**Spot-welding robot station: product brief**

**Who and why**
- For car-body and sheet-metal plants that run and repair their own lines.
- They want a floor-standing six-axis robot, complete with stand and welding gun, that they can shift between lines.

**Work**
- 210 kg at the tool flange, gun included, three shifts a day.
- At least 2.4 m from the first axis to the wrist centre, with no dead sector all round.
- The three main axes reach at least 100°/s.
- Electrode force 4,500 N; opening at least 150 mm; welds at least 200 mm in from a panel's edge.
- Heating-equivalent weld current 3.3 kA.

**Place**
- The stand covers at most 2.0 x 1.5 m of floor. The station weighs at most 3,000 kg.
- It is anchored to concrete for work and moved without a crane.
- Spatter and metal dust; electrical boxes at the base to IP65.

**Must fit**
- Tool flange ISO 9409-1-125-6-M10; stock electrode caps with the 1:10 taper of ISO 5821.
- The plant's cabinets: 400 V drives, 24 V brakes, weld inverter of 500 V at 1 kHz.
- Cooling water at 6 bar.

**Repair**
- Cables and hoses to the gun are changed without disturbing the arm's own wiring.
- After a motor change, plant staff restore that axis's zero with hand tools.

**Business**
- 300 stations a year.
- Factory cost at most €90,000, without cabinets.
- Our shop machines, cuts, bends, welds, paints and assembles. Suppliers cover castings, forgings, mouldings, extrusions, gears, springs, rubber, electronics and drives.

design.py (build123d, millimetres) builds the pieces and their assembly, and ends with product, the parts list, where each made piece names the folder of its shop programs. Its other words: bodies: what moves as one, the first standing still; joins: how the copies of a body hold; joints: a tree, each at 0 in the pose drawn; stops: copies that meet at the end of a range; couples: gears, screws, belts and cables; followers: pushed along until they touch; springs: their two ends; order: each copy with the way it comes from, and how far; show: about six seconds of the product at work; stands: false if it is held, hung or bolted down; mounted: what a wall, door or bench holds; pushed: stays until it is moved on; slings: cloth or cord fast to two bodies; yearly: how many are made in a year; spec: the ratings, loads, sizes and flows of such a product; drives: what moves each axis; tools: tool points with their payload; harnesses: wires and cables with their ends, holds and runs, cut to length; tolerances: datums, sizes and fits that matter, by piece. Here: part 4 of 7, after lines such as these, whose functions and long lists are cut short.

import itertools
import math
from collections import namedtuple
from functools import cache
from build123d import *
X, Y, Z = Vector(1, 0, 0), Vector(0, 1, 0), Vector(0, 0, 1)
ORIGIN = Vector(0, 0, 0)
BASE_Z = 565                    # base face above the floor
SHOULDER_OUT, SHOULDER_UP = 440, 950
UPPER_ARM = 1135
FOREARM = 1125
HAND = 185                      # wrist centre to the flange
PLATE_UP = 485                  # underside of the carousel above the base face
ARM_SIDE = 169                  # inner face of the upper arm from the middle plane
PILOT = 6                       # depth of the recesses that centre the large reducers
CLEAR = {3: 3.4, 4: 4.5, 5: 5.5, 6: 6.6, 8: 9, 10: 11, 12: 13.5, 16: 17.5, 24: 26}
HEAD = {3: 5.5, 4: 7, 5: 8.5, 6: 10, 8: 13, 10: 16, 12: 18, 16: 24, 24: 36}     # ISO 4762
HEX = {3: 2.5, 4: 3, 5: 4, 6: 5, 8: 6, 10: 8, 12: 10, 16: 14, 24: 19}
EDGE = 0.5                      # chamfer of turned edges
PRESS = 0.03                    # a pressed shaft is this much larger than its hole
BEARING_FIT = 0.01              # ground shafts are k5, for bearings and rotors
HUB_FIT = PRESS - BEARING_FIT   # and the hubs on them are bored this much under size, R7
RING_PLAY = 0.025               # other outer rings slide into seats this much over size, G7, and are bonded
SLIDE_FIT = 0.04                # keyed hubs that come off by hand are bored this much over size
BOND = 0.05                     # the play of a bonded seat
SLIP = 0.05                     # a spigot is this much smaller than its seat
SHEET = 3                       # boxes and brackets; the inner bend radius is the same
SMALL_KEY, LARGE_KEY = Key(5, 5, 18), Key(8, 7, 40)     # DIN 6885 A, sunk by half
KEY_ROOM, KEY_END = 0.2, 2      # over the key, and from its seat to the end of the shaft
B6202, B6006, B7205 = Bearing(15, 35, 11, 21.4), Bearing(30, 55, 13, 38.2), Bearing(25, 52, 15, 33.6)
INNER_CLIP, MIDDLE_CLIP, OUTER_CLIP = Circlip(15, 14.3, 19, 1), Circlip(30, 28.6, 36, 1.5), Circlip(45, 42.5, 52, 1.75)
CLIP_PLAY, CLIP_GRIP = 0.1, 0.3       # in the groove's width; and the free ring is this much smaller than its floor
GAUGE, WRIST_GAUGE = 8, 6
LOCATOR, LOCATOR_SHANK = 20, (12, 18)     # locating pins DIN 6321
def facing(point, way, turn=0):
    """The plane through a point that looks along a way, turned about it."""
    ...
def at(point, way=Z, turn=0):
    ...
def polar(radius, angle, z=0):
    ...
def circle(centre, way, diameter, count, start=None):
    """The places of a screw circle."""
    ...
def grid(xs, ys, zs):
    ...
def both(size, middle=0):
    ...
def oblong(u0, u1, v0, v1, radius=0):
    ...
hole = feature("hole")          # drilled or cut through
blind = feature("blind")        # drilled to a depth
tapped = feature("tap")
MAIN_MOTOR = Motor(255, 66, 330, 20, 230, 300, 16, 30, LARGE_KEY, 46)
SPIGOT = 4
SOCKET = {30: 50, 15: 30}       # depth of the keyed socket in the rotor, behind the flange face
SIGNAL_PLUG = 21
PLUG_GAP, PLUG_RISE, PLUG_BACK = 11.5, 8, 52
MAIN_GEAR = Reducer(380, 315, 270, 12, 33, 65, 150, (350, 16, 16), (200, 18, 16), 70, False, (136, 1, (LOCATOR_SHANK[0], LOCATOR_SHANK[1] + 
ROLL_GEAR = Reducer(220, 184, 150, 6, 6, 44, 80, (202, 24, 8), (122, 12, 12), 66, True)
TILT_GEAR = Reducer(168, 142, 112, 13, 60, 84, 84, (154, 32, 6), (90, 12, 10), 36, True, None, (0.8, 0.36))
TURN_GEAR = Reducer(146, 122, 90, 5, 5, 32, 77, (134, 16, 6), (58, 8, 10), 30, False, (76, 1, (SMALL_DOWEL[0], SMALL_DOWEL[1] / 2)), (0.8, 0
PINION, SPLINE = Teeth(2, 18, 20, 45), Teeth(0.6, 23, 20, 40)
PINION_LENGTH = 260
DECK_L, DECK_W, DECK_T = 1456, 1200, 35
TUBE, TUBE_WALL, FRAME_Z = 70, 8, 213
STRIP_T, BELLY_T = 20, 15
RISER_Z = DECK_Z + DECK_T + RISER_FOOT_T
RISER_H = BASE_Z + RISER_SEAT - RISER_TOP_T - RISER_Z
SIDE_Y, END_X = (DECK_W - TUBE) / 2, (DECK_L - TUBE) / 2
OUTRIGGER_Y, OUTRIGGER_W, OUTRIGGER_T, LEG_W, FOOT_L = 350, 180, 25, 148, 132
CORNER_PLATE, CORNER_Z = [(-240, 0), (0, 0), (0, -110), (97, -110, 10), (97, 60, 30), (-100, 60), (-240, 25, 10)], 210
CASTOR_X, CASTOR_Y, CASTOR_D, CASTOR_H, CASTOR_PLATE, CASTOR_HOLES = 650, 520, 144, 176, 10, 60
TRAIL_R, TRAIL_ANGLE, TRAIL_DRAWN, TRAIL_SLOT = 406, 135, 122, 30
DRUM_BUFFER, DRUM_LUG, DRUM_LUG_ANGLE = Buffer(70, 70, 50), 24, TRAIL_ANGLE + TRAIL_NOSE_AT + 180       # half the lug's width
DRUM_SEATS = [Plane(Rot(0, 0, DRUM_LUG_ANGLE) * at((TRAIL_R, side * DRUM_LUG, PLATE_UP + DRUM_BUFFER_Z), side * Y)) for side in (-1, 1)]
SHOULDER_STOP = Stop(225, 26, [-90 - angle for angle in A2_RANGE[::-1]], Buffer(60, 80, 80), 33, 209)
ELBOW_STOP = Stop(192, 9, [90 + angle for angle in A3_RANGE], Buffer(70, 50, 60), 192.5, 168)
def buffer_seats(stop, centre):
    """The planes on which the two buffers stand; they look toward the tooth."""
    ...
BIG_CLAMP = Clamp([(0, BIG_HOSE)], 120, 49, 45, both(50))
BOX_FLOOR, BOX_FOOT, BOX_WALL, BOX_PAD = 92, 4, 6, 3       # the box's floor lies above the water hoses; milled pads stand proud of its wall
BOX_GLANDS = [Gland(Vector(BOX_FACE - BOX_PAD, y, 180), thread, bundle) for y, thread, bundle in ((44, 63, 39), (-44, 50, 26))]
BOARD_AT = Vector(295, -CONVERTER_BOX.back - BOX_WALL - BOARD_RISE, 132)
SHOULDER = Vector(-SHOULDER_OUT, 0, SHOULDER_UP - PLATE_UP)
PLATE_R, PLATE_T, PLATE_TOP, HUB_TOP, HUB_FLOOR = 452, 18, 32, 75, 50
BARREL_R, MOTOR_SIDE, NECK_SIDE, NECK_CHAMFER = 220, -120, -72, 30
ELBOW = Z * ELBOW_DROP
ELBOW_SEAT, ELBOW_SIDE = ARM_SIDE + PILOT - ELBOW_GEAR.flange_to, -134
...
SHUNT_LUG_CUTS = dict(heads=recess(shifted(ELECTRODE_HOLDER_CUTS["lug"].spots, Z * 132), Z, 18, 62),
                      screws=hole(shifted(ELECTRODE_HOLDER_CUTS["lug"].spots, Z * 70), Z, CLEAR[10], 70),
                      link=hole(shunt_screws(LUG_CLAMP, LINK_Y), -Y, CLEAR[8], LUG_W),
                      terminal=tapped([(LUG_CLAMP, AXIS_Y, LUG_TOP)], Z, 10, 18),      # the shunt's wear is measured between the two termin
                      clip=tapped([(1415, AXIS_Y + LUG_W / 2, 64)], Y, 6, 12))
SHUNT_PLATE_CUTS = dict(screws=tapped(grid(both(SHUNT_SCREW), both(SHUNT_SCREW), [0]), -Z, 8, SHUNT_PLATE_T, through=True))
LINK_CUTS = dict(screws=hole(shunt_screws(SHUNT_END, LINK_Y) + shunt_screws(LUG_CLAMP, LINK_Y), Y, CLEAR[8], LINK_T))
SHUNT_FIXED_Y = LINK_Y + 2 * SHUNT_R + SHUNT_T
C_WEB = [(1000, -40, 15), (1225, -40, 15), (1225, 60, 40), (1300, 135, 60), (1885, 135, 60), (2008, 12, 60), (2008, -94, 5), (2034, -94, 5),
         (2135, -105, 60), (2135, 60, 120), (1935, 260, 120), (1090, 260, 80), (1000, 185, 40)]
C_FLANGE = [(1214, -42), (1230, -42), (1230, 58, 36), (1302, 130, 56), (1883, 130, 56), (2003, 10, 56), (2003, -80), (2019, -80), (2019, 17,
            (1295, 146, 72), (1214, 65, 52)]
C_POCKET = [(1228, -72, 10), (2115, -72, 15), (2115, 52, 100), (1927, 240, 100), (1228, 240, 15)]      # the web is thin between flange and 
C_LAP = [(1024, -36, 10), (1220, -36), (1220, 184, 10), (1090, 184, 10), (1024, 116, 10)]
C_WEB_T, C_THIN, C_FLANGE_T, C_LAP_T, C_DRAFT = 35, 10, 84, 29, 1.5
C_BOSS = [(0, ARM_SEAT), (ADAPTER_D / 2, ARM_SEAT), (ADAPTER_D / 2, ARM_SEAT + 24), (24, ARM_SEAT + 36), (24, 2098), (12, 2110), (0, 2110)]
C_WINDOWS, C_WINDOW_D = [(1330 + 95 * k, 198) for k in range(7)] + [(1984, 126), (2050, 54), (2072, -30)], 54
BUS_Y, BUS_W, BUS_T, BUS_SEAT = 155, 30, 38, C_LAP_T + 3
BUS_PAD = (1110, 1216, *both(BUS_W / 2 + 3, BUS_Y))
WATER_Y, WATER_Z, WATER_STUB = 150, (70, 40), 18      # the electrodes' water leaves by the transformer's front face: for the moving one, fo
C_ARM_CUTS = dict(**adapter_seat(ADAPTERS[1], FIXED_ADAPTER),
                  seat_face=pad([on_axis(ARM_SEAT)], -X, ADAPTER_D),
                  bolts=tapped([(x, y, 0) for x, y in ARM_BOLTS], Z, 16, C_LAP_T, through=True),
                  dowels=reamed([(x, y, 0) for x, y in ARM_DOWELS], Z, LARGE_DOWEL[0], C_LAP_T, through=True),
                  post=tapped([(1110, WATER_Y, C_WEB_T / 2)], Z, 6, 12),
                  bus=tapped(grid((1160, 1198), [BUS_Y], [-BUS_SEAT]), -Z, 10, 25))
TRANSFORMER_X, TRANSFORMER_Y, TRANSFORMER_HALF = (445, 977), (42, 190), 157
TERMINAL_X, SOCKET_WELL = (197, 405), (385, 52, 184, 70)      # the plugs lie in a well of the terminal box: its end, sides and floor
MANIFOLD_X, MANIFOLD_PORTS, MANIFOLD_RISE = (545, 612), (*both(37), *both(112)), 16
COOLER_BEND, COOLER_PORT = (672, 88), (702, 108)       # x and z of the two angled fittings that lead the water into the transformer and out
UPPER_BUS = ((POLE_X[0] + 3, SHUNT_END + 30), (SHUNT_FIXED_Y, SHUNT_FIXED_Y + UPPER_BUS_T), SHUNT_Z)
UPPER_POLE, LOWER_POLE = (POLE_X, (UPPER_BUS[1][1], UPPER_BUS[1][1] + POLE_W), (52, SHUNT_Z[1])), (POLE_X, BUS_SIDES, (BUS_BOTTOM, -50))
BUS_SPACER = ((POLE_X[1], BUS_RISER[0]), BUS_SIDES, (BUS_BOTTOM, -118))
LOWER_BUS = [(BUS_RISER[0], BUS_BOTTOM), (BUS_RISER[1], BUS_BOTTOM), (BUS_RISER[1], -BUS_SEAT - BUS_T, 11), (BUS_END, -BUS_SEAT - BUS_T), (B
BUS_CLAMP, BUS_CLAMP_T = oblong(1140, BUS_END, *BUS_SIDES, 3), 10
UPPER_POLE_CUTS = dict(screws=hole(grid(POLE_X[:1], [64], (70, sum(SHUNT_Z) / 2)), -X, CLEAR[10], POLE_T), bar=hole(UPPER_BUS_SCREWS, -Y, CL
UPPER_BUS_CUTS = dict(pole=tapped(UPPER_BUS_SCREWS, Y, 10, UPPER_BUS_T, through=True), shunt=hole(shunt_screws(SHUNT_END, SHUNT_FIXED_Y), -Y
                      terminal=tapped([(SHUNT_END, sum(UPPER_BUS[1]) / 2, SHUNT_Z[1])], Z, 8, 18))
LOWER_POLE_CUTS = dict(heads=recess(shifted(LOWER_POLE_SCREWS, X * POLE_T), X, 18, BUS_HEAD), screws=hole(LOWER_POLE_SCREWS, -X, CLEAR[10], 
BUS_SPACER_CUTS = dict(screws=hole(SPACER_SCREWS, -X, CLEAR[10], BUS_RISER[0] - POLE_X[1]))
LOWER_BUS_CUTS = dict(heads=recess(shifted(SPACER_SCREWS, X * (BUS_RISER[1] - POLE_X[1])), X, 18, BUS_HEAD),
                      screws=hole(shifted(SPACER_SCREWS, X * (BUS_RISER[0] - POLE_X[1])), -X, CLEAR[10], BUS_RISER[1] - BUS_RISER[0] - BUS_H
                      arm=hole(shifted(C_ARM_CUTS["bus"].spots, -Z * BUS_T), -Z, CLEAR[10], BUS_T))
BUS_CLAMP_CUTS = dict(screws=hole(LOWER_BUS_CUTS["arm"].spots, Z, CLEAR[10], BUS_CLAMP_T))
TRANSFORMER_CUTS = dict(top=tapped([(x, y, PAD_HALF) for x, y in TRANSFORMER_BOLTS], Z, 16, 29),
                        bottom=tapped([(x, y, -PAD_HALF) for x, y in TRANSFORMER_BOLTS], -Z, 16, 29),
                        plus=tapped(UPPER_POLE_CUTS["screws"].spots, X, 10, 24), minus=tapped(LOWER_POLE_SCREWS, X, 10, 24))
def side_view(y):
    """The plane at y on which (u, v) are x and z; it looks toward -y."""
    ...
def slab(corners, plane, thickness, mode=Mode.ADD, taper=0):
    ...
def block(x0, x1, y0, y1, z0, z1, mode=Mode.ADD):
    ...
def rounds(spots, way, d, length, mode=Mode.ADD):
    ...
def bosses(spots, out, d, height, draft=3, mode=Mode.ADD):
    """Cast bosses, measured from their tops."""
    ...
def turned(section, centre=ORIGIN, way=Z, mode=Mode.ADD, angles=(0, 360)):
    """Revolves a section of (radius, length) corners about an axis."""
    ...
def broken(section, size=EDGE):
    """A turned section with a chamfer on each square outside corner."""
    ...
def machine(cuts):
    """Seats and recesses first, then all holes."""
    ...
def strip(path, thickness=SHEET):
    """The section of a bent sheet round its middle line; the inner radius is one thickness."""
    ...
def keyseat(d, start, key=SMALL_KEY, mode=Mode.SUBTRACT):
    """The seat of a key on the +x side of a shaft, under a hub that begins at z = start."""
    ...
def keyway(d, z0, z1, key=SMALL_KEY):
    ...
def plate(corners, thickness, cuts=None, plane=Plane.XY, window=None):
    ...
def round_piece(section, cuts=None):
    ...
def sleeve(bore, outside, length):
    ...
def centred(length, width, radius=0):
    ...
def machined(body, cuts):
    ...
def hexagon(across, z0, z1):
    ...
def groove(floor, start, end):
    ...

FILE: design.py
def lip_seal(shaft, outside, width):
    """Drawn free: the lip presses into the shaft by a tenth of the seal's height."""
    return sleeve(shaft - (outside - shaft) / 10, outside + PRESS, width)


def make_roller_hub():
    with BuildPart() as hub:
        rounds([ORIGIN], Z, ROLLER_HUB, ROLLER_H)
        hexagon(27, 0, 8)
        rounds([X * ROLLER_THROW], Z, CLEAR[8], ROLLER_H, Mode.SUBTRACT)
    return hub.part


def make_roller():
    start = CARTRIDGE_FLANGE + BELT_FROM - 2
    with BuildPart() as roller:
        turned(broken(oblong(ROLLER_HUB / 2 + 0.03, pulley_r(WRIST_TEETH), start, ROLLER_H - 0.5)))
        belt_grooves(WRIST_TEETH, start)
    return roller.part


# ================================================================ shafts, gears, pulleys
KEY_SPAN = SMALL_KEY.length + 2 * KEY_END
INNER_KEYS = (GEAR_ROOM_END,)
MIDDLE_KEYS = (TILT_STATION + TUBE_MITRE_BACK - KEY_SPAN, MIDDLE_PULLEY_Z)
OUTER_KEYS = (OUTER_SHAFT[0] + 13, OUTER_SHAFT[1] - PULLEY_L)


def cross_section(out):
    """The bearings are pressed against the shoulders of the seal's land, and gear and pulley against the bearings."""
    journal, land, start, end = (INNER_D + BEARING_FIT) / 2, CROSS_SEAL[0] / 2, MITRE_BACK + B6202.width, out - B6202.width
    return [(0, MITRE_TOE), (journal, MITRE_TOE), (journal, start), (land, start), (land, end), (journal, end), (journal, out + PULLEY_L), (0, out + PULLEY_L)]


def cross_keys(out):
    return MITRE_TOE, out + PULLEY_L - KEY_SPAN


def clip_grooves(clip, faces):
    return [(clip.groove, *sorted((z, z + side * (clip.thick + CLIP_PLAY)))) for z, side in faces]


def circlip(clip):
    with BuildPart() as ring:
        turned(oblong((clip.groove - CLIP_GRIP) / 2, clip.outside / 2, 0, clip.thick), angles=(190, 530))
    return ring.part


def cap_thread(z, out=Z):
    return tapped([Z * z], out, 5, 12)


def make_pulley_cap():
    """The outer flange of a pulley; it comes off to change the belt."""
    return sleeve(CLEAR[5], PULLEY_CAP, SHEET)


def shouldered_shaft(out):
    with BuildPart() as shaft:
        turned(broken(cross_section(out)))
        for start in cross_keys(out):
            keyseat(INNER_D, start)
        machine(dict(cap=cap_thread(out + PULLEY_L)))
    return shaft.part

def make_cross_shaft():
    return shouldered_shaft(FAR_OUT)


def make_long_cross_shaft():
    return shouldered_shaft(NEAR_OUT)


def long_shaft(clip, ends, keys, faces, bore=0):
    with BuildPart() as shaft:
        turned(broken(oblong(0, (clip.shaft + BEARING_FIT) / 2, *ends), EDGE if clip == OUTER_CLIP else 0.3))
        if bore:
            rounds([Z * ends[0]], Z, bore, ends[1] - ends[0], Mode.SUBTRACT)
        else:
            hobbed(SPLINE, ends[1])
            groove(*SPLINE_NECK)
        for start in keys:
            keyseat(clip.shaft, start)
        for sizes in clip_grooves(clip, faces):
            groove(*sizes)
    return shaft.part


def make_inner_shaft():
    return long_shaft(INNER_CLIP, INNER_SHAFT, INNER_KEYS, INNER_CLIPS)


def make_middle_shaft():
    return long_shaft(MIDDLE_CLIP, MIDDLE_SHAFT, MIDDLE_KEYS, MIDDLE_CLIPS, MIDDLE_BORE)


def make_outer_shaft():
    return long_shaft(OUTER_CLIP, OUTER_SHAFT, OUTER_KEYS, OUTER_CLIPS, OUTER_BORE)


def tooth_outline(teeth, z, play=0):
    """The involute outline of a pinion or spline, or with play that of the bore it slides in."""
    pitch_r, step = teeth.module * teeth.count / 2, 360 / teeth.count
    base_r, tip_r, root_r = pitch_r * math.cos(math.radians(teeth.angle)), pitch_r + teeth.module + play, pitch_r - 1.25 * teeth.module + 4 * play

    def half_angle(r):
        involute = [math.tan(a) - a for a in (math.acos(base_r / pitch_r), math.acos(min(base_r / r, 1)))]
        return step / 4 + math.degrees(involute[0] - involute[1] + play / pitch_r)

    with BuildSketch(Plane.XY.offset(z)) as wheel:
        with BuildLine():
            for middle in [k * step for k in range(teeth.count)]:
                for side in (-1, 1):
                    flank = [polar(r, middle + side * half_angle(r)) for r in (root_r, base_r, pitch_r, tip_r)]
                    Line(*flank[:2])
                    ThreePointArc(*flank[1:])
                ThreePointArc(*[polar(tip_r, middle + side * half_angle(tip_r)) for side in (-1, 0, 1)])
                ThreePointArc(*[polar(root_r, middle + turn) for turn in (half_angle(root_r), step / 2, step - half_angle(root_r))])
        make_face()
    return wheel.sketch


def hobbed(teeth, end):
    with BuildSketch(Plane.XY.offset(end - teeth.face)) as gaps:
        Circle(teeth.module * teeth.count)
        add(tooth_outline(teeth, 0), mode=Mode.SUBTRACT)
    extrude(gaps.sketch, teeth.face, dir=Z, mode=Mode.SUBTRACT)


PINION_R = PINION.module * (PINION.count + 2) / 2
PINION_SECTION = [(0, 0), ((MAIN_MOTOR.bore - BOND / 2) / 2, 0), ((MAIN_MOTOR.bore - BOND / 2) / 2, PINION_LENGTH - PINION.face), (PINION_R, PINION_LENGTH - PINION.face),
                  (PINION_R, PINION_LENGTH), (0, PINION_LENGTH)]


def make_input_pinion():
    with BuildPart() as pinion:
        turned(broken(PINION_SECTION))
        hobbed(PINION, PINION_LENGTH)
        keyseat(MAIN_MOTOR.bore, 0, LARGE_KEY)
    return pinion.part


MITRE_R = MITRE_MODULE * MITRE_TEETH / 2
MITRE_CONE = MITRE_R * math.sqrt(2)
TOE_SCALE = 1 - MITRE_FACE / MITRE_CONE


def mitre_section(bore, back):
    rise = MITRE_MODULE / math.sqrt(2)
    tip, heel = (MITRE_R + rise, MITRE_R - rise), (MITRE_R - 2.5 * rise, MITRE_R + 2.5 * rise)
    return [((bore - HUB_FIT) / 2, MITRE_TOE), (2 * MITRE_R * TOE_SCALE - MITRE_TOE, MITRE_TOE), (tip[0] * TOE_SCALE, tip[1] * TOE_SCALE), tip, heel,
            (bore / 2 + 6, heel[1]), (bore / 2 + 6, back), ((bore - HUB_FIT) / 2, back)]


def mitre_gap(z):
    """The section of a tooth gap at z from the apex: spherical involute flanks on a round root."""
    pitch_cone = math.pi / 4
    base_cone = math.asin(math.sin(pitch_cone) * math.cos(math.radians(PRESSURE_ANGLE)))

    def involute(cone):
        return math.acos(min(math.cos(cone) / math.cos(base_cone), 1)) / math.sin(base_cone) - math.acos(min(math.tan(base_cone) / math.tan(cone), 1))

    def half_angle(cone):
        return math.pi / 2 / MITRE_TEETH + MITRE_BACKLASH / 4 / MITRE_R + involute(cone) - involute(pitch_cone)

    narrow = half_angle(base_cone)
    root = z * math.tan(pitch_cone - math.atan(1.25 * MITRE_MODULE / MITRE_CONE))
    touch = root * math.cos(narrow) / (1 - math.sin(narrow))
    cones = (base_cone, pitch_cone, pitch_cone + math.atan(1.15 * MITRE_MODULE / MITRE_CONE))
    with BuildSketch(Plane.XY.offset(z)) as gap:
        with BuildLine():
            flanks = [[polar(touch, side * math.degrees(narrow))] + [polar(z * math.tan(cone), side * math.degrees(half_angle(cone))) for cone in cones] for side in (-1, 1)]
            ThreePointArc(flanks[0][0], (root, 0), flanks[1][0])
            for flank in flanks:
                Line(*flank[:2])
                ThreePointArc(*flank[1:])
            Line(flanks[0][-1], flanks[1][-1])
        make_face()
    return gap.sketch


def mitre_gear(bore, back):
    with BuildPart() as gap:
        loft([mitre_gap(18), mitre_gap(42)], ruled=True)
    with BuildPart() as gear:
        turned(mitre_section(bore, back))
        with PolarLocations(0, MITRE_TEETH):
            add(gap.part, mode=Mode.SUBTRACT)
        keyway(bore, MITRE_TOE, back)
    return gear.part


def make_mitre_gear():
    return mitre_gear(INNER_D, MITRE_BACK)


def make_tube_mitre_gear():
    return mitre_gear(MIDDLE_D, TUBE_MITRE_BACK)


def pulley_r(teeth):
    return round(teeth * BELT_PITCH / math.pi - 2 * BELT_CORD, 1) / 2


def groove_r(teeth):
    return pulley_r(teeth) - GROOVE_DEPTH + GROOVE_W / 2


Pulley = namedtuple("Pulley", "teeth bore fit", defaults=(0, -HUB_FIT))
MOTOR_PULLEY, WRIST_PULLEY, SCREW_PULLEY = Pulley(MOTOR_TEETH), Pulley(WRIST_TEETH, INNER_D), Pulley(MOTOR_TEETH, SCREW_SEAT)
MIDDLE_PULLEY, OUTER_PULLEY = Pulley(SHAFT_TEETH, MIDDLE_D, SLIDE_FIT), Pulley(SHAFT_TEETH, OUTER_D)
MOTOR_PULLEY_END = -PULLEY_STAND - SOCKET[INNER_D]


def pulley_section(size):
    """With a bore, or with a shank for a motor's socket."""
    tips, hub, inside, shank = pulley_r(size.teeth), (size.bore or INNER_D) / 2 + 5, (size.bore + size.fit) / 2, (INNER_D - BOND) / 2
    rim = [(hub, PULLEY_HUB), (tips + 2.8, PULLEY_HUB), (tips + 2.8, PULLEY_HUB + PULLEY_FLANGE), (tips, PULLEY_HUB + PULLEY_FLANGE), (tips, PULLEY_L)]
    return [(inside, 0), (hub, 0), *rim, (inside, PULLEY_L)] if size.bore else [(0, MOTOR_PULLEY_END), (shank, MOTOR_PULLEY_END), (shank, -18), (hub, -18), *rim, (0, PULLEY_L)]


def belt_grooves(teeth, start):
    with BuildSketch(Plane.XY.offset(start)) as grooves:
        with PolarLocations(groove_r(teeth) + 3, teeth, 180 / teeth):
            SlotCenterToCenter(6, GROOVE_W)
    extrude(grooves.sketch, PULLEY_L, dir=Z, mode=Mode.SUBTRACT)


def pulley(size):
    with BuildPart() as wheel:
        turned(broken(pulley_section(size)))
        belt_grooves(size.teeth, PULLEY_HUB + PULLEY_FLANGE)
        if size.bore:
            keyway(size.bore, 0, PULLEY_L)
        else:
            keyseat(INNER_D, MOTOR_PULLEY_END)
    return wheel.part


def make_wrist_pulley():
    return pulley(WRIST_PULLEY)


def make_middle_pulley():
    return pulley(MIDDLE_PULLEY)


def make_outer_pulley():
    return pulley(OUTER_PULLEY)


def make_motor_pulley():
    return pulley(MOTOR_PULLEY)


def make_screw_pulley():
    return pulley(SCREW_PULLEY)


def wrap(wheels):
    """What a taut line encloses, anticlockwise round wheels (centre, radius)."""
    spans = []
    for (a, ra), (b, rb) in zip(wheels, wheels[1:] + wheels[:1]):
        out = (b - a).normalized().rotate(Axis.Z, -math.degrees(math.acos((ra - rb) / (b - a).length)))
        spans.append((a + out * ra, b + out * rb))
    with BuildSketch() as inside:
        with BuildLine():
            for (start, end), (onward, _) in zip(spans, spans[1:] + spans[:1]):
                Line(start, end)
                TangentArc(end, onward, tangent=end - start)
        make_face()
    return inside.sketch


def belt(centres, teeth, roller=None):
    """The back of a toothed belt, from a pulley at the origin to one along x."""
    wheels = [(X * x, pulley_r(count)) for x, count in zip((0, centres), teeth)]
    if roller:
        wheels.insert(2 if roller[1] > 0 else 1, (Vector(roller), pulley_r(WRIST_TEETH)))
    with BuildPart() as band:
        with BuildSketch(Plane.XY.offset(BELT_FROM)):
            add(wrap([(centre, radius + BELT_T) for centre, radius in wheels]))
            add(wrap([(centre, radius + 0.02) for centre, radius in wheels]), mode=Mode.SUBTRACT)
        extrude(amount=BELT_W, dir=Z)
    return band.part


def parallel_key(key):
    with BuildPart() as piece:
        keyseat(0, 0, key, Mode.ADD)
    return piece.part


def inner_ring(bearing):
    return sleeve(bearing.bore, bearing.split, bearing.width)


def outer_ring(bearing):
    inside, land, outside, width = bearing.split / 2 + 0.03, bearing.outside / 2 - 2.5, bearing.outside / 2, bearing.width
    with BuildPart() as ring:
        turned([(inside, 0.4), (land, 0.4), (land, 0), (outside, 0), (outside, width), (land, width), (land, width - 0.4), (inside, width - 0.4)])
    return ring.part


@cache
def cap_screw(d, length):
    with BuildPart() as screw:
        turned([(0, -length), (d / 2 - 0.4, -length), (d / 2, 0.4 - length), (d / 2, 0), (HEAD[d] / 2, 0), (HEAD[d] / 2, 0.9 * d), (HEAD[d] / 2 - 0.1 * d, d), (0, d)])
        with BuildSketch(Plane.XY.offset(d)):
            RegularPolygon(HEX[d] / 2, 6, major_radius=False)
        extrude(amount=-0.55 * d, mode=Mode.SUBTRACT)
    return screw.part


def set_screw(d, length):
    with BuildPart() as screw:
        turned([(0, -length), (d / 2 - 1.5, -length), (d / 2, 1.5 - length), (d / 2, 0), (0, 0)])
        with BuildSketch():
            RegularPolygon(d / 4, 6, major_radius=False)
        extrude(amount=-d / 2, mode=Mode.SUBTRACT)
    return screw.part


def dowel(d, length, over=BEARING_FIT):
    return round_piece(oblong(0, (d + over) / 2, 0, length))


def dowels(middles, sizes, over=BEARING_FIT):
    return [place * Pos(0, 0, -sizes[1] / 2) * dowel(*sizes, over) for place in middles]


def locating_pin(diamond=False):
    """DIN 6321: the shank is pressed in up to the shoulder, the head slides."""
    shank, length, head = (LOCATOR_SHANK[0] + PRESS) / 2, LOCATOR_SHANK[1], (LOCATOR - PRESS) / 2
    with BuildPart() as pin:
        turned([(0, -length), (shank - 1, -length), (shank, 2 - length), (shank, 0), (head, 0), (head, LOCATOR - 6), (head - 2, LOCATOR), (0, LOCATOR)])
        if diamond:
            for side in (-1, 1):
                slab([(-14, 0), (0, side * 8), (14, 0), (14, side * 14), (-14, side * 14)], Plane.XY, LOCATOR, Mode.SUBTRACT)
    return pin.part


def pressed_bush(bore, outside, length):
    return sleeve(bore, outside + PRESS, length)


# ================================================================ motors: the flange face is z = 0, the body lies along +z
def motor_rooms(motor):
    """Radius, start and end of the rotor's magnets, of the brake and of the resolver."""
    return [(round(motor.square * radius), round(motor.length * start), round(motor.length * end))
            for radius, start, end in ((0.26, 0.2, 0.62), (0.32, 0.68, 0.82), (0.2, 0.86, 0.94))]


def motor_shaft(motor):
    return motor.bore + 2 * motor.key.height + 6


def motor_sockets(motor):
    """The mouths of the power and the resolver socket; both look toward the flange."""
    return grid(both((motor.plug + SIGNAL_PLUG) / 4 + PLUG_GAP / 2), [(motor.square + motor.plug) / 2 + PLUG_RISE], [motor.length - PLUG_BACK])


def motor_stator(motor):
    with BuildPart() as stator:
        with BuildSketch() as body:
            Rectangle(motor.square, motor.square)
            chamfer(body.vertices(), motor.corner)
        extrude(amount=motor.length)
        chamfer(stator.edges().group_by(Axis.Z)[-1], 2)
        slab(centred(motor.square, motor.square, 6), Plane.XY, motor.flange)
        rounds([ORIGIN], -Z, motor.spigot - SLIP, SPIGOT)
        if motor.cap:
            turned([(0, motor.length), (76, motor.length), (72, motor.length + motor.cap, 10), (0, motor.length + motor.cap)])
            for z in (55, 90, 180, 250):
                with BuildSketch(Plane.XY.offset(z)):
                    Rectangle(motor.square + 2, motor.square + 2)
                    add(offset(body.sketch, -2, mode=Mode.PRIVATE), mode=Mode.SUBTRACT)
                extrude(amount=3, mode=Mode.SUBTRACT)
        for mouth, d in zip(motor_sockets(motor), (motor.plug, SIGNAL_PLUG)):
            rounds([mouth], Z, d - 2, 42)
            rounds([mouth + Z * 28], -Y, min(d - 4, 24), motor.plug / 2 + PLUG_RISE + 6)
        with BuildSketch():
            with Locations(circle(ORIGIN, Z, motor.circle, 4)):
                if motor.slide:
                    SlotCenterToCenter(2 * motor.slide, CLEAR[motor.screw])
                else:
                    Circle(CLEAR[motor.screw] / 2)
        extrude(amount=motor.flange, mode=Mode.SUBTRACT)
        rounds([-Z * SPIGOT], Z, motor_shaft(motor) + 0.06, motor_rooms(motor)[2][2] + SPIGOT + 1, Mode.SUBTRACT)
        for (radius, start, end), air in zip(motor_rooms(motor), (1, 0, 0)):
            rounds([Z * (start - air / 10)], Z, 2 * (radius + air), end - start + air / 5, Mode.SUBTRACT)
    return stator.part


def motor_rotor(motor):
    (radius, start, end), shaft, tail = motor_rooms(motor)[0], motor_shaft(motor) / 2, motor_rooms(motor)[2][2]
    with BuildPart() as rotor:
        turned([(0, -6), (shaft, -6), (shaft, start), (radius, start), (radius, end), (shaft, end), (shaft, tail), (0, tail)])
        if motor.splined:
            extrude(tooth_outline(SPLINE, -6, 0.04), SOCKET[motor.bore] + 6, dir=Z, mode=Mode.SUBTRACT)
        else:
            rounds([-Z * 6], Z, motor.bore, SOCKET[motor.bore] + 6, Mode.SUBTRACT)
            keyway(motor.bore, -6, SOCKET[motor.bore], motor.key)
    return rotor.part


def motor_ring(motor, room):
    radius, start, end = motor_rooms(motor)[room]
    with BuildPart() as ring:
        turned(oblong(motor_shaft(motor) / 2 + 0.5, radius, start, end))
    return ring.part


def motor_brake(motor):
    return motor_ring(motor, 1)


def motor_resolver(motor):
    return motor_ring(motor, 2)


# ================================================================ cycloidal reducers: the output face is z = 0, the body lies along -z
def gear_bore(gear):
    return (gear.body + gear.output) / 2


def disc_room(gear):
    """From the rear plate of the carrier to its front plate."""
    return [-round(gear.length * share) for share in gear.discs]


def output_cut(gear):
    diameter, count, size = gear.output_screws
    spots = circle(ORIGIN, Z, diameter, count)
    return hole(spots, Z, CLEAR[size], gear.length) if gear.through else tapped(spots, Z, size, 2 * size + 2)


def reducer_case(gear):
    diameter, count, size = gear.case_screws
    with BuildPart() as case:
        turned(oblong(gear_bore(gear) / 2, (gear.body - SLIP) / 2, -gear.length, -gear.front))
        turned(oblong(gear_bore(gear) / 2, gear.flange / 2, -gear.flange_to, -gear.flange_from))
        rounds(circle(-Z * gear.flange_to, Z, diameter, count), Z, CLEAR[size], gear.flange_to - gear.flange_from, Mode.SUBTRACT)
        if gear.front == gear.flange_from:
            rounds(circle(-Z * gear.front, Z, diameter, count), -Z, HEAD[size] + 1, size + 1, Mode.SUBTRACT)
        if gear.length == gear.flange_to:
            rounds(circle(-Z * gear.length, Z, diameter, count), Z, HEAD[size] + 1, size + 1, Mode.SUBTRACT)
        if gear is TURN_GEAR:
            rounds([(TURN_GAUGE, 0, -gear.front)], -Z, WRIST_GAUGE, 10, Mode.SUBTRACT)
    return case.part


def reducer_carrier(gear):
    (diameter, count, size), (rear, front) = gear.output_screws, disc_room(gear)
    with BuildPart() as carrier:
        turned(oblong(gear.hollow / 2 + 0.03, (gear.output - SLIP) / 2, front, 0))
        rounds(circle(Z * rear, Z, diameter, count), Z, size + 5, front - rear)
        turned(oblong(gear.hollow / 2 + 0.03, (gear.output - SLIP) / 2, -gear.length, rear))
        machine(dict(output=output_cut(gear)))
        if gear.through:
            rounds(circle(-Z * gear.length, Z, diameter, count), Z, HEAD[size] + 1, size + 1, Mode.SUBTRACT)
        if gear.dowels:
            rounds(circle(ORIGIN, Z, *gear.dowels[:2]), -Z, *gear.dowels[2], Mode.SUBTRACT)
        if gear is ROLL_GEAR:
            ring, land, shoulder = (B6006.outside + RING_PLAY) / 2, MIDDLE_SEAL[1] / 2, ROLL_BEARING - B6006.width
            turned([(ring, ROLL_BEARING), (35, ROLL_BEARING), (35, -ROLL_SEAL - 2), (18, -ROLL_SEAL - 2), (18, -ROLL_SEAL), (land, -ROLL_SEAL), (land, shoulder), (ring, shoulder)])
    return carrier.part


ROLL_SEAL = 14                  # the middle shaft's seal lies this deep in the A4 carrier
CAM_RISE = 2


def reducer_input(gear):
    rear, front = disc_room(gear)
    with BuildPart() as shaft:
        if gear is ROLL_GEAR:
            floor, socket = ROLL_FACE - OUTER_SHAFT[0] + END_FLOAT, (OUTER_D + SLIDE_FIT) / 2
            turned([(18, -ROLL_SEAL - 4), (18, floor), (socket, floor), (socket, -gear.length), (gear.hollow / 2, -gear.length), (gear.hollow / 2, -ROLL_SEAL - 4)])
            keyway(OUTER_D, -gear.length, floor)
        elif gear in (TILT_GEAR, TURN_GEAR):
            shoulder, end = (TILT_FACE - NEAR_OUT, TILT_FACE - NEAR_OUT - PULLEY_L) if gear is TILT_GEAR else (MITRE_BACK - TURN_FACE, MITRE_TOE - TURN_FACE)
            turned([(0, end), ((INNER_D + BEARING_FIT) / 2, end), ((INNER_D + BEARING_FIT) / 2, shoulder), (gear.hollow / 2, shoulder), (gear.hollow / 2, -4), (0, -4)])
            keyseat(INNER_D, end)
            if gear is TILT_GEAR:
                machine(dict(cap=cap_thread(end, -Z)))
        else:
            rounds([-Z * gear.length], Z, gear.hollow, gear.length - 4)
            extrude(tooth_outline(PINION, -gear.length, 0.1), gear.length, mode=Mode.SUBTRACT)
        turned(oblong(gear.hollow / 2 - 1, gear.hollow / 2 + CAM_RISE, rear + 0.1, front - 0.1))
    return shaft.part


def reducer_disc(gear):
    """One of the two cycloid discs."""
    (diameter, count, size), (rear, front) = gear.output_screws, disc_room(gear)
    with BuildPart() as disc:
        turned(oblong(gear.hollow / 2 + CAM_RISE + 0.5, gear_bore(gear) / 2 - 1, 0, (front - rear - 1) / 2))
        rounds(circle(ORIGIN, Z, diameter, count), Z, size + 8, front - rear, Mode.SUBTRACT)
    return disc.part


def reducer_bearing(gear):
    rear, front = disc_room(gear)
    return sleeve(gear.output, gear_bore(gear), min(-front - gear.front - 4, gear.length + rear - 1, 30))


def reducer_seal(gear):
    """Drawn free: the lip presses 0.5 into the carrier."""
    return sleeve(gear.output - SLIP - 1, gear_bore(gear), 3)


def disc_places(gear, places):
    rear, front = disc_room(gear)
    return [place * Pos(0, 0, z) for place in places for z in (rear, (rear + front + 1) / 2)]


def bearing_places(gear, places):
    rear, front = disc_room(gear)
    return [place * seat_at for place in places for seat_at in (at(Z * (rear - 0.5), -Z), at(Z * (front + 0.5)))]


def seal_places(gear, places):
    return [place * at(-Z * gear.front, -Z) for place in places]


# ================================================================ gun
BACK_PLATE = centred(BACK_W, 2 * BRACKET_TOP, 6)


def make_back_plate():
    return plate(BACK_PLATE, BACK_T, BACK_PLATE_CUTS, Plane.YZ)


def make_cheek():
    return plate(CHEEK, CHEEK_T, CHEEK_CUTS)


def make_cheek_shim():
    return plate(oblong(BOLT_X[0] - SHIM_END, BOLT_X[1] + SHIM_END, *both(SHIM_W / 2), 8), SHIM_T, SHIM_CUTS)


def make_hose_holder():
    under, slope = (HOLDER_CLAMP * Pos(-32, 0, -HOLDER_T / 2)).position, math.tan(math.radians(HOLDER_SLANT))
    path = [(-HOLDER_T / 2, 98), (-HOLDER_T / 2, under.Z + (under.X + HOLDER_T / 2) * slope), (under.X, under.Z)]
    return plate(strip(path, HOLDER_T), BIG_CLAMP.width + 6, HOLDER_CUTS, side_view(BIG_CLAMP.width / 2 + 3))


def round_axis(square, radius, wall=0):
    return oblong(*both(square / 2 - wall, AXIS_Y), *both(square / 2 - wall), radius - wall)


@cache
def gun_body():
    x0, x1, y0, y1 = BODY_PLATE
    with BuildPart() as body:
        slab(round_axis(*BODY_TUBE), Plane.YZ.offset(BODY_BACK), BODY_STEP - BODY_BACK)
        slab(round_axis(BODY_TUBE[0] + 2, 24), Plane.YZ.offset(BODY_BACK), x0 + 8 - BODY_BACK)
        slab(round_axis(*BODY_TUBE, -BODY_BAND[1]), Plane.YZ.offset(BODY_STEP), -BODY_BAND[0])
        slab(round_axis(*BODY_NOSE), Plane.YZ.offset(BODY_STEP), BODY_FRONT - BODY_STEP)
        block(x0, x1, y0, y1, *both(PAD_HALF - 4))
        for side in (-1, 1):
            slab(oblong(BODY_DOWELS[0][0] - 14, BODY_DOWELS[1][0] + 14, -12, y1, 8), Plane.XY.offset(side * (PAD_HALF - 22) - 22), 44)
            block(x0, x1, AXIS_Y + 70, y0, side * 52, side * 60)
        slab(ARM_LUG, Plane.XY.offset(ARM_INSULATOR_T), ARM_LUG_T - ARM_INSULATOR_T)
        slab(round_axis(BODY_TUBE[0] + 2, 24, BODY_WALL), Plane.YZ.offset(BODY_BACK + 12), x0 - BODY_BACK - 12, Mode.SUBTRACT)
        slab(round_axis(*BODY_TUBE, BODY_WALL), Plane.YZ.offset(x0), BODY_STEP - x0 - BODY_WALL, Mode.SUBTRACT)
        slab(round_axis(*BODY_NOSE, BODY_WALL), Plane.YZ.offset(BODY_STEP - BODY_WALL), BODY_FRONT - 40 - BODY_STEP + BODY_WALL, Mode.SUBTRACT)
        rounds([on_axis(BODY_BACK)], X, 84, 40)
        rounds(GUN_BODY_CUTS["case"].spots, X, 26, 36)
    return body.part


def make_gun_body():
    return machined(gun_body(), GUN_BODY_CUTS)


def case_outline(wall=0):
    return oblong(*both(CASE_W / 2 - wall, AXIS_Y), CASE_Z[0] + wall, CASE_Z[1] - wall, 14 - wall)


@cache
def belt_case_body():
    with BuildPart() as case:
        slab(case_outline(), Plane.YZ.offset(CASE_BACK), CASE_FRONT - CASE_BACK)
        slab(case_outline(CASE_WALL), Plane.YZ.offset(CASE_BACK), CASE_FRONT - 8 - CASE_BACK, Mode.SUBTRACT)
        slab(round_axis(BODY_TUBE[0] + 2, 24), Plane.YZ.offset(CASE_FRONT), BODY_BACK - CASE_FRONT)
        rounds([on_axis(CASE_FLOOR)], X, 126, CASE_FRONT - CASE_FLOOR)
        rounds(BELT_CASE_CUTS["motor"].spots, -X, 30, CASE_FRONT - CASE_FLOOR)
        rounds(CASE_LID_SCREWS, X, 16, CASE_FRONT - CASE_BACK)
        bosses(BELT_CASE_CUTS["plugs"].spots, -Y, 34, 5)
    return case.part


def make_belt_case():
    return machined(belt_case_body(), BELT_CASE_CUTS)


def make_belt_case_lid():
    return plate(case_outline(), CASE_LID_T, CASE_LID_CUTS, Plane.YZ.offset(CASE_BACK - CASE_LID_T))


def make_rod_guide():
    return round_piece(GUIDE_SECTION, GUIDE_CUTS)


ROD_SLOT = (GUIDE_PIN_X - WEAR_TRAVEL, GUIDE_PIN_X + STROKE, GUIDE_PIN + 0.2)     # from, to, width
GUIDE_PIN_SECTION = oblong(0, GUIDE_PIN / 2 + PRESS, 0, 12)


def make_guide_pin():
    return round_piece(GUIDE_PIN_SECTION)


def make_push_rod():
    with BuildPart() as rod:
        turned(broken(ROD_SECTION))
        with BuildSketch(facing((ROD_R - ROD_GROOVE, 0, (ROD_SLOT[0] + ROD_SLOT[1]) / 2), X)):
            SlotCenterToCenter(ROD_SLOT[1] - ROD_SLOT[0], ROD_SLOT[2])
        extrude(amount=ROD_GROOVE, mode=Mode.SUBTRACT)
        machine(ROD_CUTS)
    return rod.part


def make_nut_ring():
    return round_piece(NUT_RING_SECTION, NUT_RING_CUTS)


def make_ball_screw():
    """Its tail is stepped under the root of the thread, for the lock nut to pass."""
    end, shoulder = SCREW_TAIL, BODY_BACK + 2 * B7205.width
    with BuildPart() as screw:
        steps = ((SCREW_SEAT + BEARING_FIT, end, SCREW_PULLEY_X), (23, SCREW_PULLEY_X, BODY_BACK - 14), (B7205.bore + BEARING_FIT, BODY_BACK - 14, shoulder), (SCREW_D, shoulder, SCREW_END))
        turned([(0, end), *[(d / 2, z) for d, *ends in steps for z in ends], (0, SCREW_END)])
        keyseat(SCREW_SEAT, end)
        machine(dict(cap=cap_thread(end, -Z)))
    return screw.part

def make_spindle_nut():
    """KMK 5, slotted to DIN 981. Its grub screw and the insert that this presses into the thread are left off"""
    with BuildPart() as nut:
        with BuildSketch():
            Circle(19)
            Circle(B7205.bore / 2, mode=Mode.SUBTRACT)
            with PolarLocations(19, 4):
                Rectangle(4, 5, mode=Mode.SUBTRACT)
        extrude(amount=SPINDLE_NUT_L)
    return nut.part


def make_ball_nut():
    with BuildPart() as nut:
        turned([(SCREW_D / 2 + 0.03, NUT_FACE - NUT_FLANGE[1]), (NUT_FLANGE[0] / 2, NUT_FACE - NUT_FLANGE[1]), (NUT_FLANGE[0] / 2, NUT_FACE), ((NUT_D - SLIP) / 2, NUT_FACE),
                ((NUT_D - SLIP) / 2, NUT_FACE + NUT_L), (SCREW_D / 2 + 0.03, NUT_FACE + NUT_L)])
        rounds(NUT_RING_CUTS["nut"].spots, -Z, CLEAR[8], NUT_FLANGE[1], Mode.SUBTRACT)
    return nut.part


def make_insulator():
    return round_piece(INSULATOR_SECTION, INSULATOR_CUTS)


def make_arm_insulator():
    return plate(ARM_INSULATOR, ARM_INSULATOR_T, ARM_INSULATOR_CUTS)


def insulating_sleeve(size):
    inside, outside = size.bore / 2, size.hole / 2 - 0.1
    with BuildPart() as bush:
        turned([(inside, -size.length), (outside, -size.length), (outside, 0), (size.collar / 2, 0), (size.collar / 2, size.thick), (inside, size.thick)])
    return bush.part


def make_electrode_holder():
    with BuildPart() as holder:
        turned(broken(ELECTRODE_HOLDER_SECTION), on_axis(0), X)
        block(LUG_X0 - 1, LUG_X1 + 1, *both(40, AXIS_Y), LUG_FLAT, 50, Mode.SUBTRACT)
        machine(ELECTRODE_HOLDER_CUTS)
    return holder.part


def adapter_section(length):
    spigot, depth = (ADAPTER_SPIGOT[0] - SLIP) / 2, ADAPTER_SPIGOT[1]
    return [(0, -length - depth), (spigot, -length - depth), (spigot, -length), (ADAPTER_D / 2, -length), (ADAPTER_D / 2, ADAPTER_T - length), (ADAPTER_R, ADAPTER_T - length),
            (ADAPTER_R, -20), (ADAPTER_R - 6, 0), (0, 0)]


def shank_adapter(length):
    with BuildPart() as adapter:
        turned(broken(adapter_section(length)))
        turned([(0, 0), *TAPER_SEAT, (0, TAPER_SEAT[-1][1])], mode=Mode.SUBTRACT)
        machine(dict(pilot=blind([ORIGIN], Z, *TAPER_PILOT)))
        machine(adapter_cuts(length))
    return adapter.part


def make_moving_adapter():
    return shank_adapter(MOVING_ADAPTER)


def make_fixed_adapter():
    return shank_adapter(FIXED_ADAPTER)


def shank_section(length):
    return [(SHANK_BORE / 2, -STUB_L), (STUB_D / 2 - STUB_L / 20, -STUB_L), (STUB_D / 2 + 3 / 20, 3), (SHANK_D / 2, 3), (SHANK_D / 2, length - 12), (TAPER_D / 2 + 0.1, length - 2),
            (TAPER_D / 2 - TAPER_L / 20, length + TAPER_L), (SHANK_BORE / 2, length + TAPER_L)]


MOVING_SHANK, FIXED_SHANK = WELD_X - CAP_L - HOLDER_FRONT - MOVING_ADAPTER, ARM_SEAT - FIXED_ADAPTER - WELD_X - CAP_L


def make_moving_shank():
    return round_piece(shank_section(MOVING_SHANK))


def make_fixed_shank():
    return round_piece(shank_section(FIXED_SHANK))


def cooling_tube_length(shank):
    return TUBE_DEPTH + shank + TAPER_L - 2


def make_long_cooling_tube():
    return sleeve(TUBE_BORE, TUBE_D, cooling_tube_length(MOVING_SHANK))


def make_short_cooling_tube():
    return sleeve(TUBE_BORE, TUBE_D, cooling_tube_length(FIXED_SHANK))


def make_electrode_cap():
    with BuildPart() as cap:
        turned([(TAPER_D / 2, 0), (CAP_D / 2, 0), (CAP_D / 2, CAP_L - 7, 9), (4, CAP_L), (0, CAP_L), (0, 18), (TAPER_D / 2 - 0.8, 16)])
    return cap.part


ELBOW_MOUTH, ELBOW_D, ELBOW_STUD = Vector(24, 0, 21), 16, 8


def make_water_elbow():
    top = ELBOW_MOUTH.Z + ELBOW_D / 2 + 2
    with BuildPart() as elbow:
        hexagon(17, 0, 7)
        turned([(0, -ELBOW_STUD), (PORT_THREAD / 2, -ELBOW_STUD), (PORT_THREAD / 2, 7), (ELBOW_D / 2, 7), (ELBOW_D / 2, top, 2), (0, top)])
        rounds([ELBOW_MOUTH], -X, ELBOW_D - 0.5, ELBOW_MOUTH.X)
        rounds([ELBOW_MOUTH], -X, PORT_BORE - 0.5, ELBOW_MOUTH.X, Mode.SUBTRACT)
        rounds([-Z * ELBOW_STUD], Z, PORT_BORE, ELBOW_STUD + ELBOW_MOUTH.Z + PORT_BORE / 2, Mode.SUBTRACT)
    return elbow.part


def make_shunt_lug():
    return plate(SHUNT_LUG, LUG_W, SHUNT_LUG_CUTS, side_view(AXIS_Y + LUG_W / 2))


def make_shunt():
    outer = SHUNT_R + SHUNT_T / 2
    with BuildPart() as shunt:
        with BuildSketch(Plane.XY.offset(SHUNT_Z[0])):
            with Locations((SHUNT_END, LINK_Y + outer)):
                SlotOverall(2 * (SHUNT_END - SHUNT_BACK), 2 * outer)
                SlotOverall(2 * (SHUNT_END - SHUNT_BACK - SHUNT_T), 2 * (outer - SHUNT_T), mode=Mode.SUBTRACT)
        extrude(amount=SHUNT_Z[1] - SHUNT_Z[0])
        split(bisect_by=Plane.YZ.offset(SHUNT_END + SHUNT_PLATE_L / 2), keep=Keep.BOTTOM)
        rounds(shunt_screws(SHUNT_END, LINK_Y), Y, CLEAR[8], 2 * outer, Mode.SUBTRACT)
    return shunt.part


def make_shunt_link():
    (x0, gap0), (gap1, x1), edge = both(SHUNT_PLATE_L / 2, SHUNT_END), both(SHUNT_PLATE_L / 2, LUG_CLAMP), LINK_Y - LINK_W
    notch, y, z = LINK_Y - 2 * LINK_T - 6, LINK_Y - LINK_T / 2, LINK_Z + LINK_T / 2
    with BuildPart() as link:
        slab(strip([(edge, z), (y, z), (y, SHUNT_Z[1])], LINK_T), Plane.YZ.offset(x0), x1 - x0)
        slab([(gap0, LINK_Y), (gap0, notch, 5), (gap1, notch, 5), (gap1, LINK_Y)], Plane.XY.offset(LINK_Z), SHUNT_Z[1] - LINK_Z, Mode.SUBTRACT)
        chamfer(link.edges().filter_by(Axis.Z).group_by(Axis.Y)[0], LINK_CORNER)
        machine(LINK_CUTS)
    return link.part


def make_shunt_plate():
    return plate(centred(SHUNT_PLATE_L, SHUNT_Z[1] - SHUNT_Z[0], 4), SHUNT_PLATE_T, SHUNT_PLATE_CUTS)


def flat_bar(spans, cuts):
    with BuildPart() as bar:
        block(*[end for span in spans for end in span])
        machine(cuts)
    return bar.part


def make_upper_pole():
    return flat_bar(UPPER_POLE, UPPER_POLE_CUTS)


def make_upper_bus_bar():
    return flat_bar(UPPER_BUS, UPPER_BUS_CUTS)


def make_lower_pole():
    return flat_bar(LOWER_POLE, LOWER_POLE_CUTS)


def make_bus_spacer():
    return flat_bar(BUS_SPACER, BUS_SPACER_CUTS)


def make_bus_clamp_plate():
    return plate(BUS_CLAMP, BUS_CLAMP_T, BUS_CLAMP_CUTS, Plane.XY.offset(-BUS_SEAT - BUS_T - BUS_CLAMP_T))


def make_lower_bus_bar():
    return plate(LOWER_BUS, BUS_W, LOWER_BUS_CUTS, side_view(BUS_Y + BUS_W / 2))


C_LAP_FACE, C_GATE_FLAT = oblong(970, 1182, -70, 118, 10), oblong(1160, 1240, 259, 285, 10)


@cache
def c_arm_body():
    with BuildPart() as arm:
        slab(C_WEB, Plane.XY, C_WEB_T / 2, taper=C_DRAFT)
        slab(C_POCKET, Plane.XY.offset(C_THIN / 2), C_WEB_T / 2, Mode.SUBTRACT, taper=-3)
        bosses([(x, y, 0) for x, y in C_WINDOWS], -Z, C_WINDOW_D, C_WEB_T / 2, mode=Mode.SUBTRACT)
        slab(C_FLANGE, Plane.XY, C_FLANGE_T / 2, taper=C_DRAFT)
        mirror(about=Plane.XY)
        slab([(x, -y, *radius) for x, y, *radius in C_LAP], Plane(ORIGIN, X, -Z), C_LAP_T, taper=C_DRAFT)
        slab(oblong(*BUS_PAD[:2], -BUS_PAD[3], -BUS_PAD[2], 6), Plane(-Z * C_LAP_T, X, -Z), BUS_SEAT - C_LAP_T, taper=5)
        turned(C_BOSS, on_axis(0), X)
    return arm.part


def make_c_arm():
    with BuildPart() as arm:
        add(c_arm_body())
        slab(C_LAP_FACE, Plane.XY, C_FLANGE_T, Mode.SUBTRACT)
        slab(C_GATE_FLAT, Plane.XY.offset(-C_WEB_T), 2 * C_WEB_T, Mode.SUBTRACT)
        machine(C_ARM_CUTS)
    return arm.part


WELD_PLUG, SENSOR_PLUG = grid(SOCKET_WELL[:1], (98, 148), [122])
WATER_INLETS = grid([SOCKET_WELL[0] - 20], [169], (104, 140))


def water_mouths(k):
    """Feed and return of the moving (0) or the fixed (1) electrode; they look toward the tips."""
    return grid([TRANSFORMER_X[1] + WATER_STUB], both(12, WATER_Y), [WATER_Z[k]])


def make_transformer():
    (x0, x1), (y0, y1) = TRANSFORMER_X, TRANSFORMER_Y
    with BuildPart() as transformer:
        slab(oblong(y0, y1, *both(TRANSFORMER_HALF), 18), Plane.YZ.offset(x0), x1 - x0)
        for x in (x0 + 14, 722, x1 - 12):
            slab(oblong(y0 - 2, y1 + 2, *both(TRANSFORMER_HALF + 2), 20), Plane.YZ.offset(x), 6)
        slab(oblong(y0, y1, *both(BRACKET_HALF - 3), 5), Plane.YZ.offset(TERMINAL_X[0]), TERMINAL_X[1] - TERMINAL_X[0])
        block(322, 326, y1 - 2, y1, *both(BRACKET_HALF), Mode.SUBTRACT)
        block(TERMINAL_X[1], x0, y0 + 15, y1 - 15, -120, 95)
        slab(oblong(*SOCKET_WELL[1:], BRACKET_TOP, 8), Plane.YZ.offset(TERMINAL_X[0]), SOCKET_WELL[0] - TERMINAL_X[0], Mode.SUBTRACT)
        rounds(WATER_INLETS, X, 20, 20)
        rounds(water_mouths(0) + water_mouths(1), -X, 16, WATER_STUB)
        rounds([(424, y1 - 15, 55)], Y, 26, 13)
        rounds(TRANSFORMER_CUTS["bottom"].spots, Z, 44, 2 * PAD_HALF)
        machine(TRANSFORMER_CUTS)
    return transformer.part


def make_water_manifold():
    y = TRANSFORMER_Y[1]
    with BuildPart() as manifold:
        block(MANIFOLD_X[0] - 28, MANIFOLD_X[1] + 28, y, y + 6, -136, 136)
        for x in MANIFOLD_X:
            block(x - 20, x + 20, y, y + 30, -134, 134)
            for z in MANIFOLD_PORTS:
                with BuildSketch(facing((x, y + 30, z), Y)):
                    RegularPolygon(14, 6)
                    Circle(6, mode=Mode.SUBTRACT)
                extrude(amount=10)
            rounds([(x, y + 30, 0)], Y, 30, 16)
            for way in (Z, -Z):
                turned([(0, 134), (11, 134), (11, 176), (14, 176), (14, 196), (9, 196), (9, 215, 2), (0, 215)], (x, y + MANIFOLD_RISE, 0), way)
        for side in (-1, 1):
            start, bend, port = [Vector(x, y + MANIFOLD_RISE, side * z) for x, z in ((MANIFOLD_X[1] + 20, COOLER_BEND[1]), COOLER_BEND, COOLER_PORT)]
            rounds([start], X, 18, bend.X - start.X)
            with BuildSketch(facing(bend + X * 6, -X)):
                RegularPolygon(15, 6)
            extrude(amount=28)
            rounds([bend], port - bend, 17, (port - bend).length)
            turned([(0, 0), (15, 0), (15, 28, 4), (0, 28)], port - Y * MANIFOLD_RISE, Y)
    return manifold.part


# ================================================================ places in the product
BASE = Pos(0, 0, BASE_Z)
CAROUSEL = BASE * Pos(0, 0, PLATE_UP)
A2_AT = Vector(-SHOULDER_OUT, 0, BASE_Z + SHOULDER_UP)
A3_AT = A2_AT + Z * UPPER_ARM
ARM = Plane(A2_AT + Y * ARM_SIDE, Z, Y).location
FORE = Pos(A3_AT - ELBOW)
WRIST = FORE * Pos(-FOREARM, 0, 0)
GUN = WRIST * Pos(-HAND, 0, 0) * Rot(0, 0, 180)
HALF_TURNS = [Rot(0, 0, 0), Rot(0, 0, 180)]

STRIPS = [Pos(0, y, FRAME_Z + TUBE) for y in both(SIDE_Y)]
BELLY, RISER_TOP = Pos(0, 0, FRAME_Z - BELLY_T), Pos(0, 0, RISER_Z + RISER_H)
OUTRIGGERS = [turn * Pos(DECK_L / 2, y, 0) for turn in HALF_TURNS for y in both(OUTRIGGER_Y)]
CORNERS = [Pos(0, 0, CORNER_Z) * turn * Rot(flip, 0, 0) * Pos(DECK_L / 2, DECK_W / 2, 0) for turn in HALF_TURNS for flip in (180, 0)]
CASTORS = [BELLY * Pos(x, y, 0) for x in both(CASTOR_X) for y in both(CASTOR_Y)]
BOARD = BASE * at(BOARD_AT, -Y)
GLANDS = [BASE * at(gland.at, -X) for gland in BOX_GLANDS]
GLAND_NUTS = [place * at(-Z * (BOX_PAD + BOX_WALL), -Z) for place in GLANDS]

MAIN_GEARS = [CAROUSEL * at(Z * PILOT), at(A2_AT + Y * (ARM_SIDE + PILOT), Y)]
ELBOW_GEARS = [at(A3_AT + Y * (ARM_SIDE + PILOT), Y)]
ROLL_GEARS, TILT_GEARS, TURN_GEARS = [WRIST * at(X * ROLL_FACE, -X)], [WRIST * at(-Y * TILT_FACE, Y)], [WRIST * at(-X * TURN_FACE, -X)]
MAIN_ROTORS = [CAROUSEL * at(Z * HUB_TOP), at(A2_AT + Y * MOTOR_SIDE, -Y)]
ELBOW_ROTORS = [at(A3_AT + Y * ELBOW_SIDE, -Y)]
WRIST_ROTORS = [FORE * at(face, X) for face in WRIST_MOTORS]
GUN_ROTORS = [GUN * at(GUN_MOTOR_AT, X)]
MAIN_STATORS = [place * Rot(0, 0, turn) for place, turn in zip(MAIN_ROTORS, (90, -90))]
ELBOW_STATORS = [ELBOW_ROTORS[0] * Rot(0, 0, 45)]
WRIST_STATORS, GUN_STATORS = [[place * HALF_TURNS[1] for place in places] for places in (WRIST_ROTORS, GUN_ROTORS)]
PINIONS = [place * at(Z * SOCKET[MAIN_MOTOR.bore], -Z) for place in MAIN_ROTORS + ELBOW_ROTORS]
MOTOR_PULLEYS = [place * at(-Z * PULLEY_STAND, -Z) for place in WRIST_ROTORS[:2] + GUN_ROTORS]

TRAILING = CAROUSEL * Rot(0, 0, TRAIL_DRAWN)
BUFFERS = {axis: (size, [frame * face.location for face in faces]) for axis, size, frame, faces in (
    ("A1", DRUM_BUFFER, BASE, DRUM_SEATS), ("A2", SHOULDER_STOP.buffer, CAROUSEL, buffer_seats(SHOULDER_STOP, SHOULDER)), ("A3", ELBOW_STOP.buffer, FORE, buffer_seats(ELBOW_STOP, ELBOW)))}
# A pilot centres each hub and a diamond pin sets its angle; the screws' friction carries the torque.
HUB_PINS = [place * Pos(spot) * Rot(0, 0, 90) for place in MAIN_GEARS for spot in circle(ORIGIN, Z, *MAIN_GEAR.dowels[:2])]
HOUSING = FORE * at(X * COLLAR_X, -X)
SHAFTS = WRIST * at(ORIGIN, X)
CROSSINGS = [(X * TILT_STATION, -Y), (X * TURN_STATION, Y), (ORIGIN, Y)]
CARTRIDGES = [WRIST * at(*crossing) for crossing in CROSSINGS]
CROSS_SHAFTS = [place * Rot(0, 0, 180 / MITRE_TEETH) for place in CARTRIDGES]
CROSS_OUTS, CROSS_NAMES = (NEAR_OUT, FAR_OUT, FAR_OUT), ("Long cross shaft-1", "Cross shaft-1", "Cross shaft-2")
CROSS_HOUSINGS = ("Long cartridge-1", "Cartridge-1", "Trunnion-1")
CROSS_PULLEYS = [place * Pos(0, 0, out) for place, out in zip(CROSS_SHAFTS, CROSS_OUTS)]
ROLLERS = [WRIST * at(TILT_ROLLER, -Y), WRIST * at(TURN_ROLLER, Y)]
SCREW_PLUGS = [WRIST * at(cuts[name].spots[0], cuts[name].out) for cuts in (FORK_CUTS, TILT_CUTS) for name in ("fill", "drain")]
SCREW_PLUGS += [GUN * at(spot, -Y) for spot in BELT_CASE_CUTS["plugs"].spots]
TILT_INPUT, TURN_INPUT = WRIST * at(ORIGIN, -Y), WRIST * at(ORIGIN, -X)
RAM = GUN * at(on_axis(0), X)
CHEEKS = [GUN * Pos(0, 0, z) for z in (BRACKET_HALF, -BRACKET_TOP)]
SHIMS = [GUN * Pos(0, y, z) for y in BOLT_Y for z in (PAD_HALF, -BRACKET_HALF)]
SHANKS = [GUN * adapter.location for adapter in ADAPTERS]
ELBOWS = [GUN * at(adapter.from_local_coords((PORT_FACE, 0, -depth)), adapter.x_dir, turn) for adapter, turns in zip(ADAPTERS, ((228, 228), (48, 48))) for depth, turn in zip(PORT_DEPTHS, turns)]
SHUNT_PLATES = [GUN * at((x, y, sum(SHUNT_Z) / 2), out) for x, y, out in ((SHUNT_END, LINK_Y + SHUNT_T, Y), (SHUNT_END, SHUNT_FIXED_Y - SHUNT_T, -Y), (LUG_CLAMP, LINK_Y + LUG_W, Y))]
ARM_SLEEVES = [GUN * Pos(spot) for spot in GUN_BODY_CUTS["arm"].spots]
HOLDER_SLEEVES = [RAM * Pos(spot) for spot in circle(Z * HOLDER_FLANGE, Z, ROD_CIRCLE, 8)]
SMALL_DOWELS = [TURN_GEARS[0] * Pos(FLANGE_CUTS["dowel"].spots[0]), *[GUN * at(spot, X) for spot in BACK_PLATE_CUTS["dowels"].spots]]
OUTLET_AT, RUNNER_AT = FORE * at(OUTLET, -X), FORE * Pos(RUNNER)
SPRING_ROD_AT, SPRING_AT = FORE * at(SPRING_FOOT, X), FORE * at(SPRING_FOOT + X * SPRING_L, -X)
CROSS_BEARINGS = [place * Pos(0, 0, z) for place, out in zip(CARTRIDGES, CROSS_OUTS) for z in (MITRE_BACK, out - B6202.width)] + [SHAFTS * Pos(0, 0, INNER_SHAFT[0])]
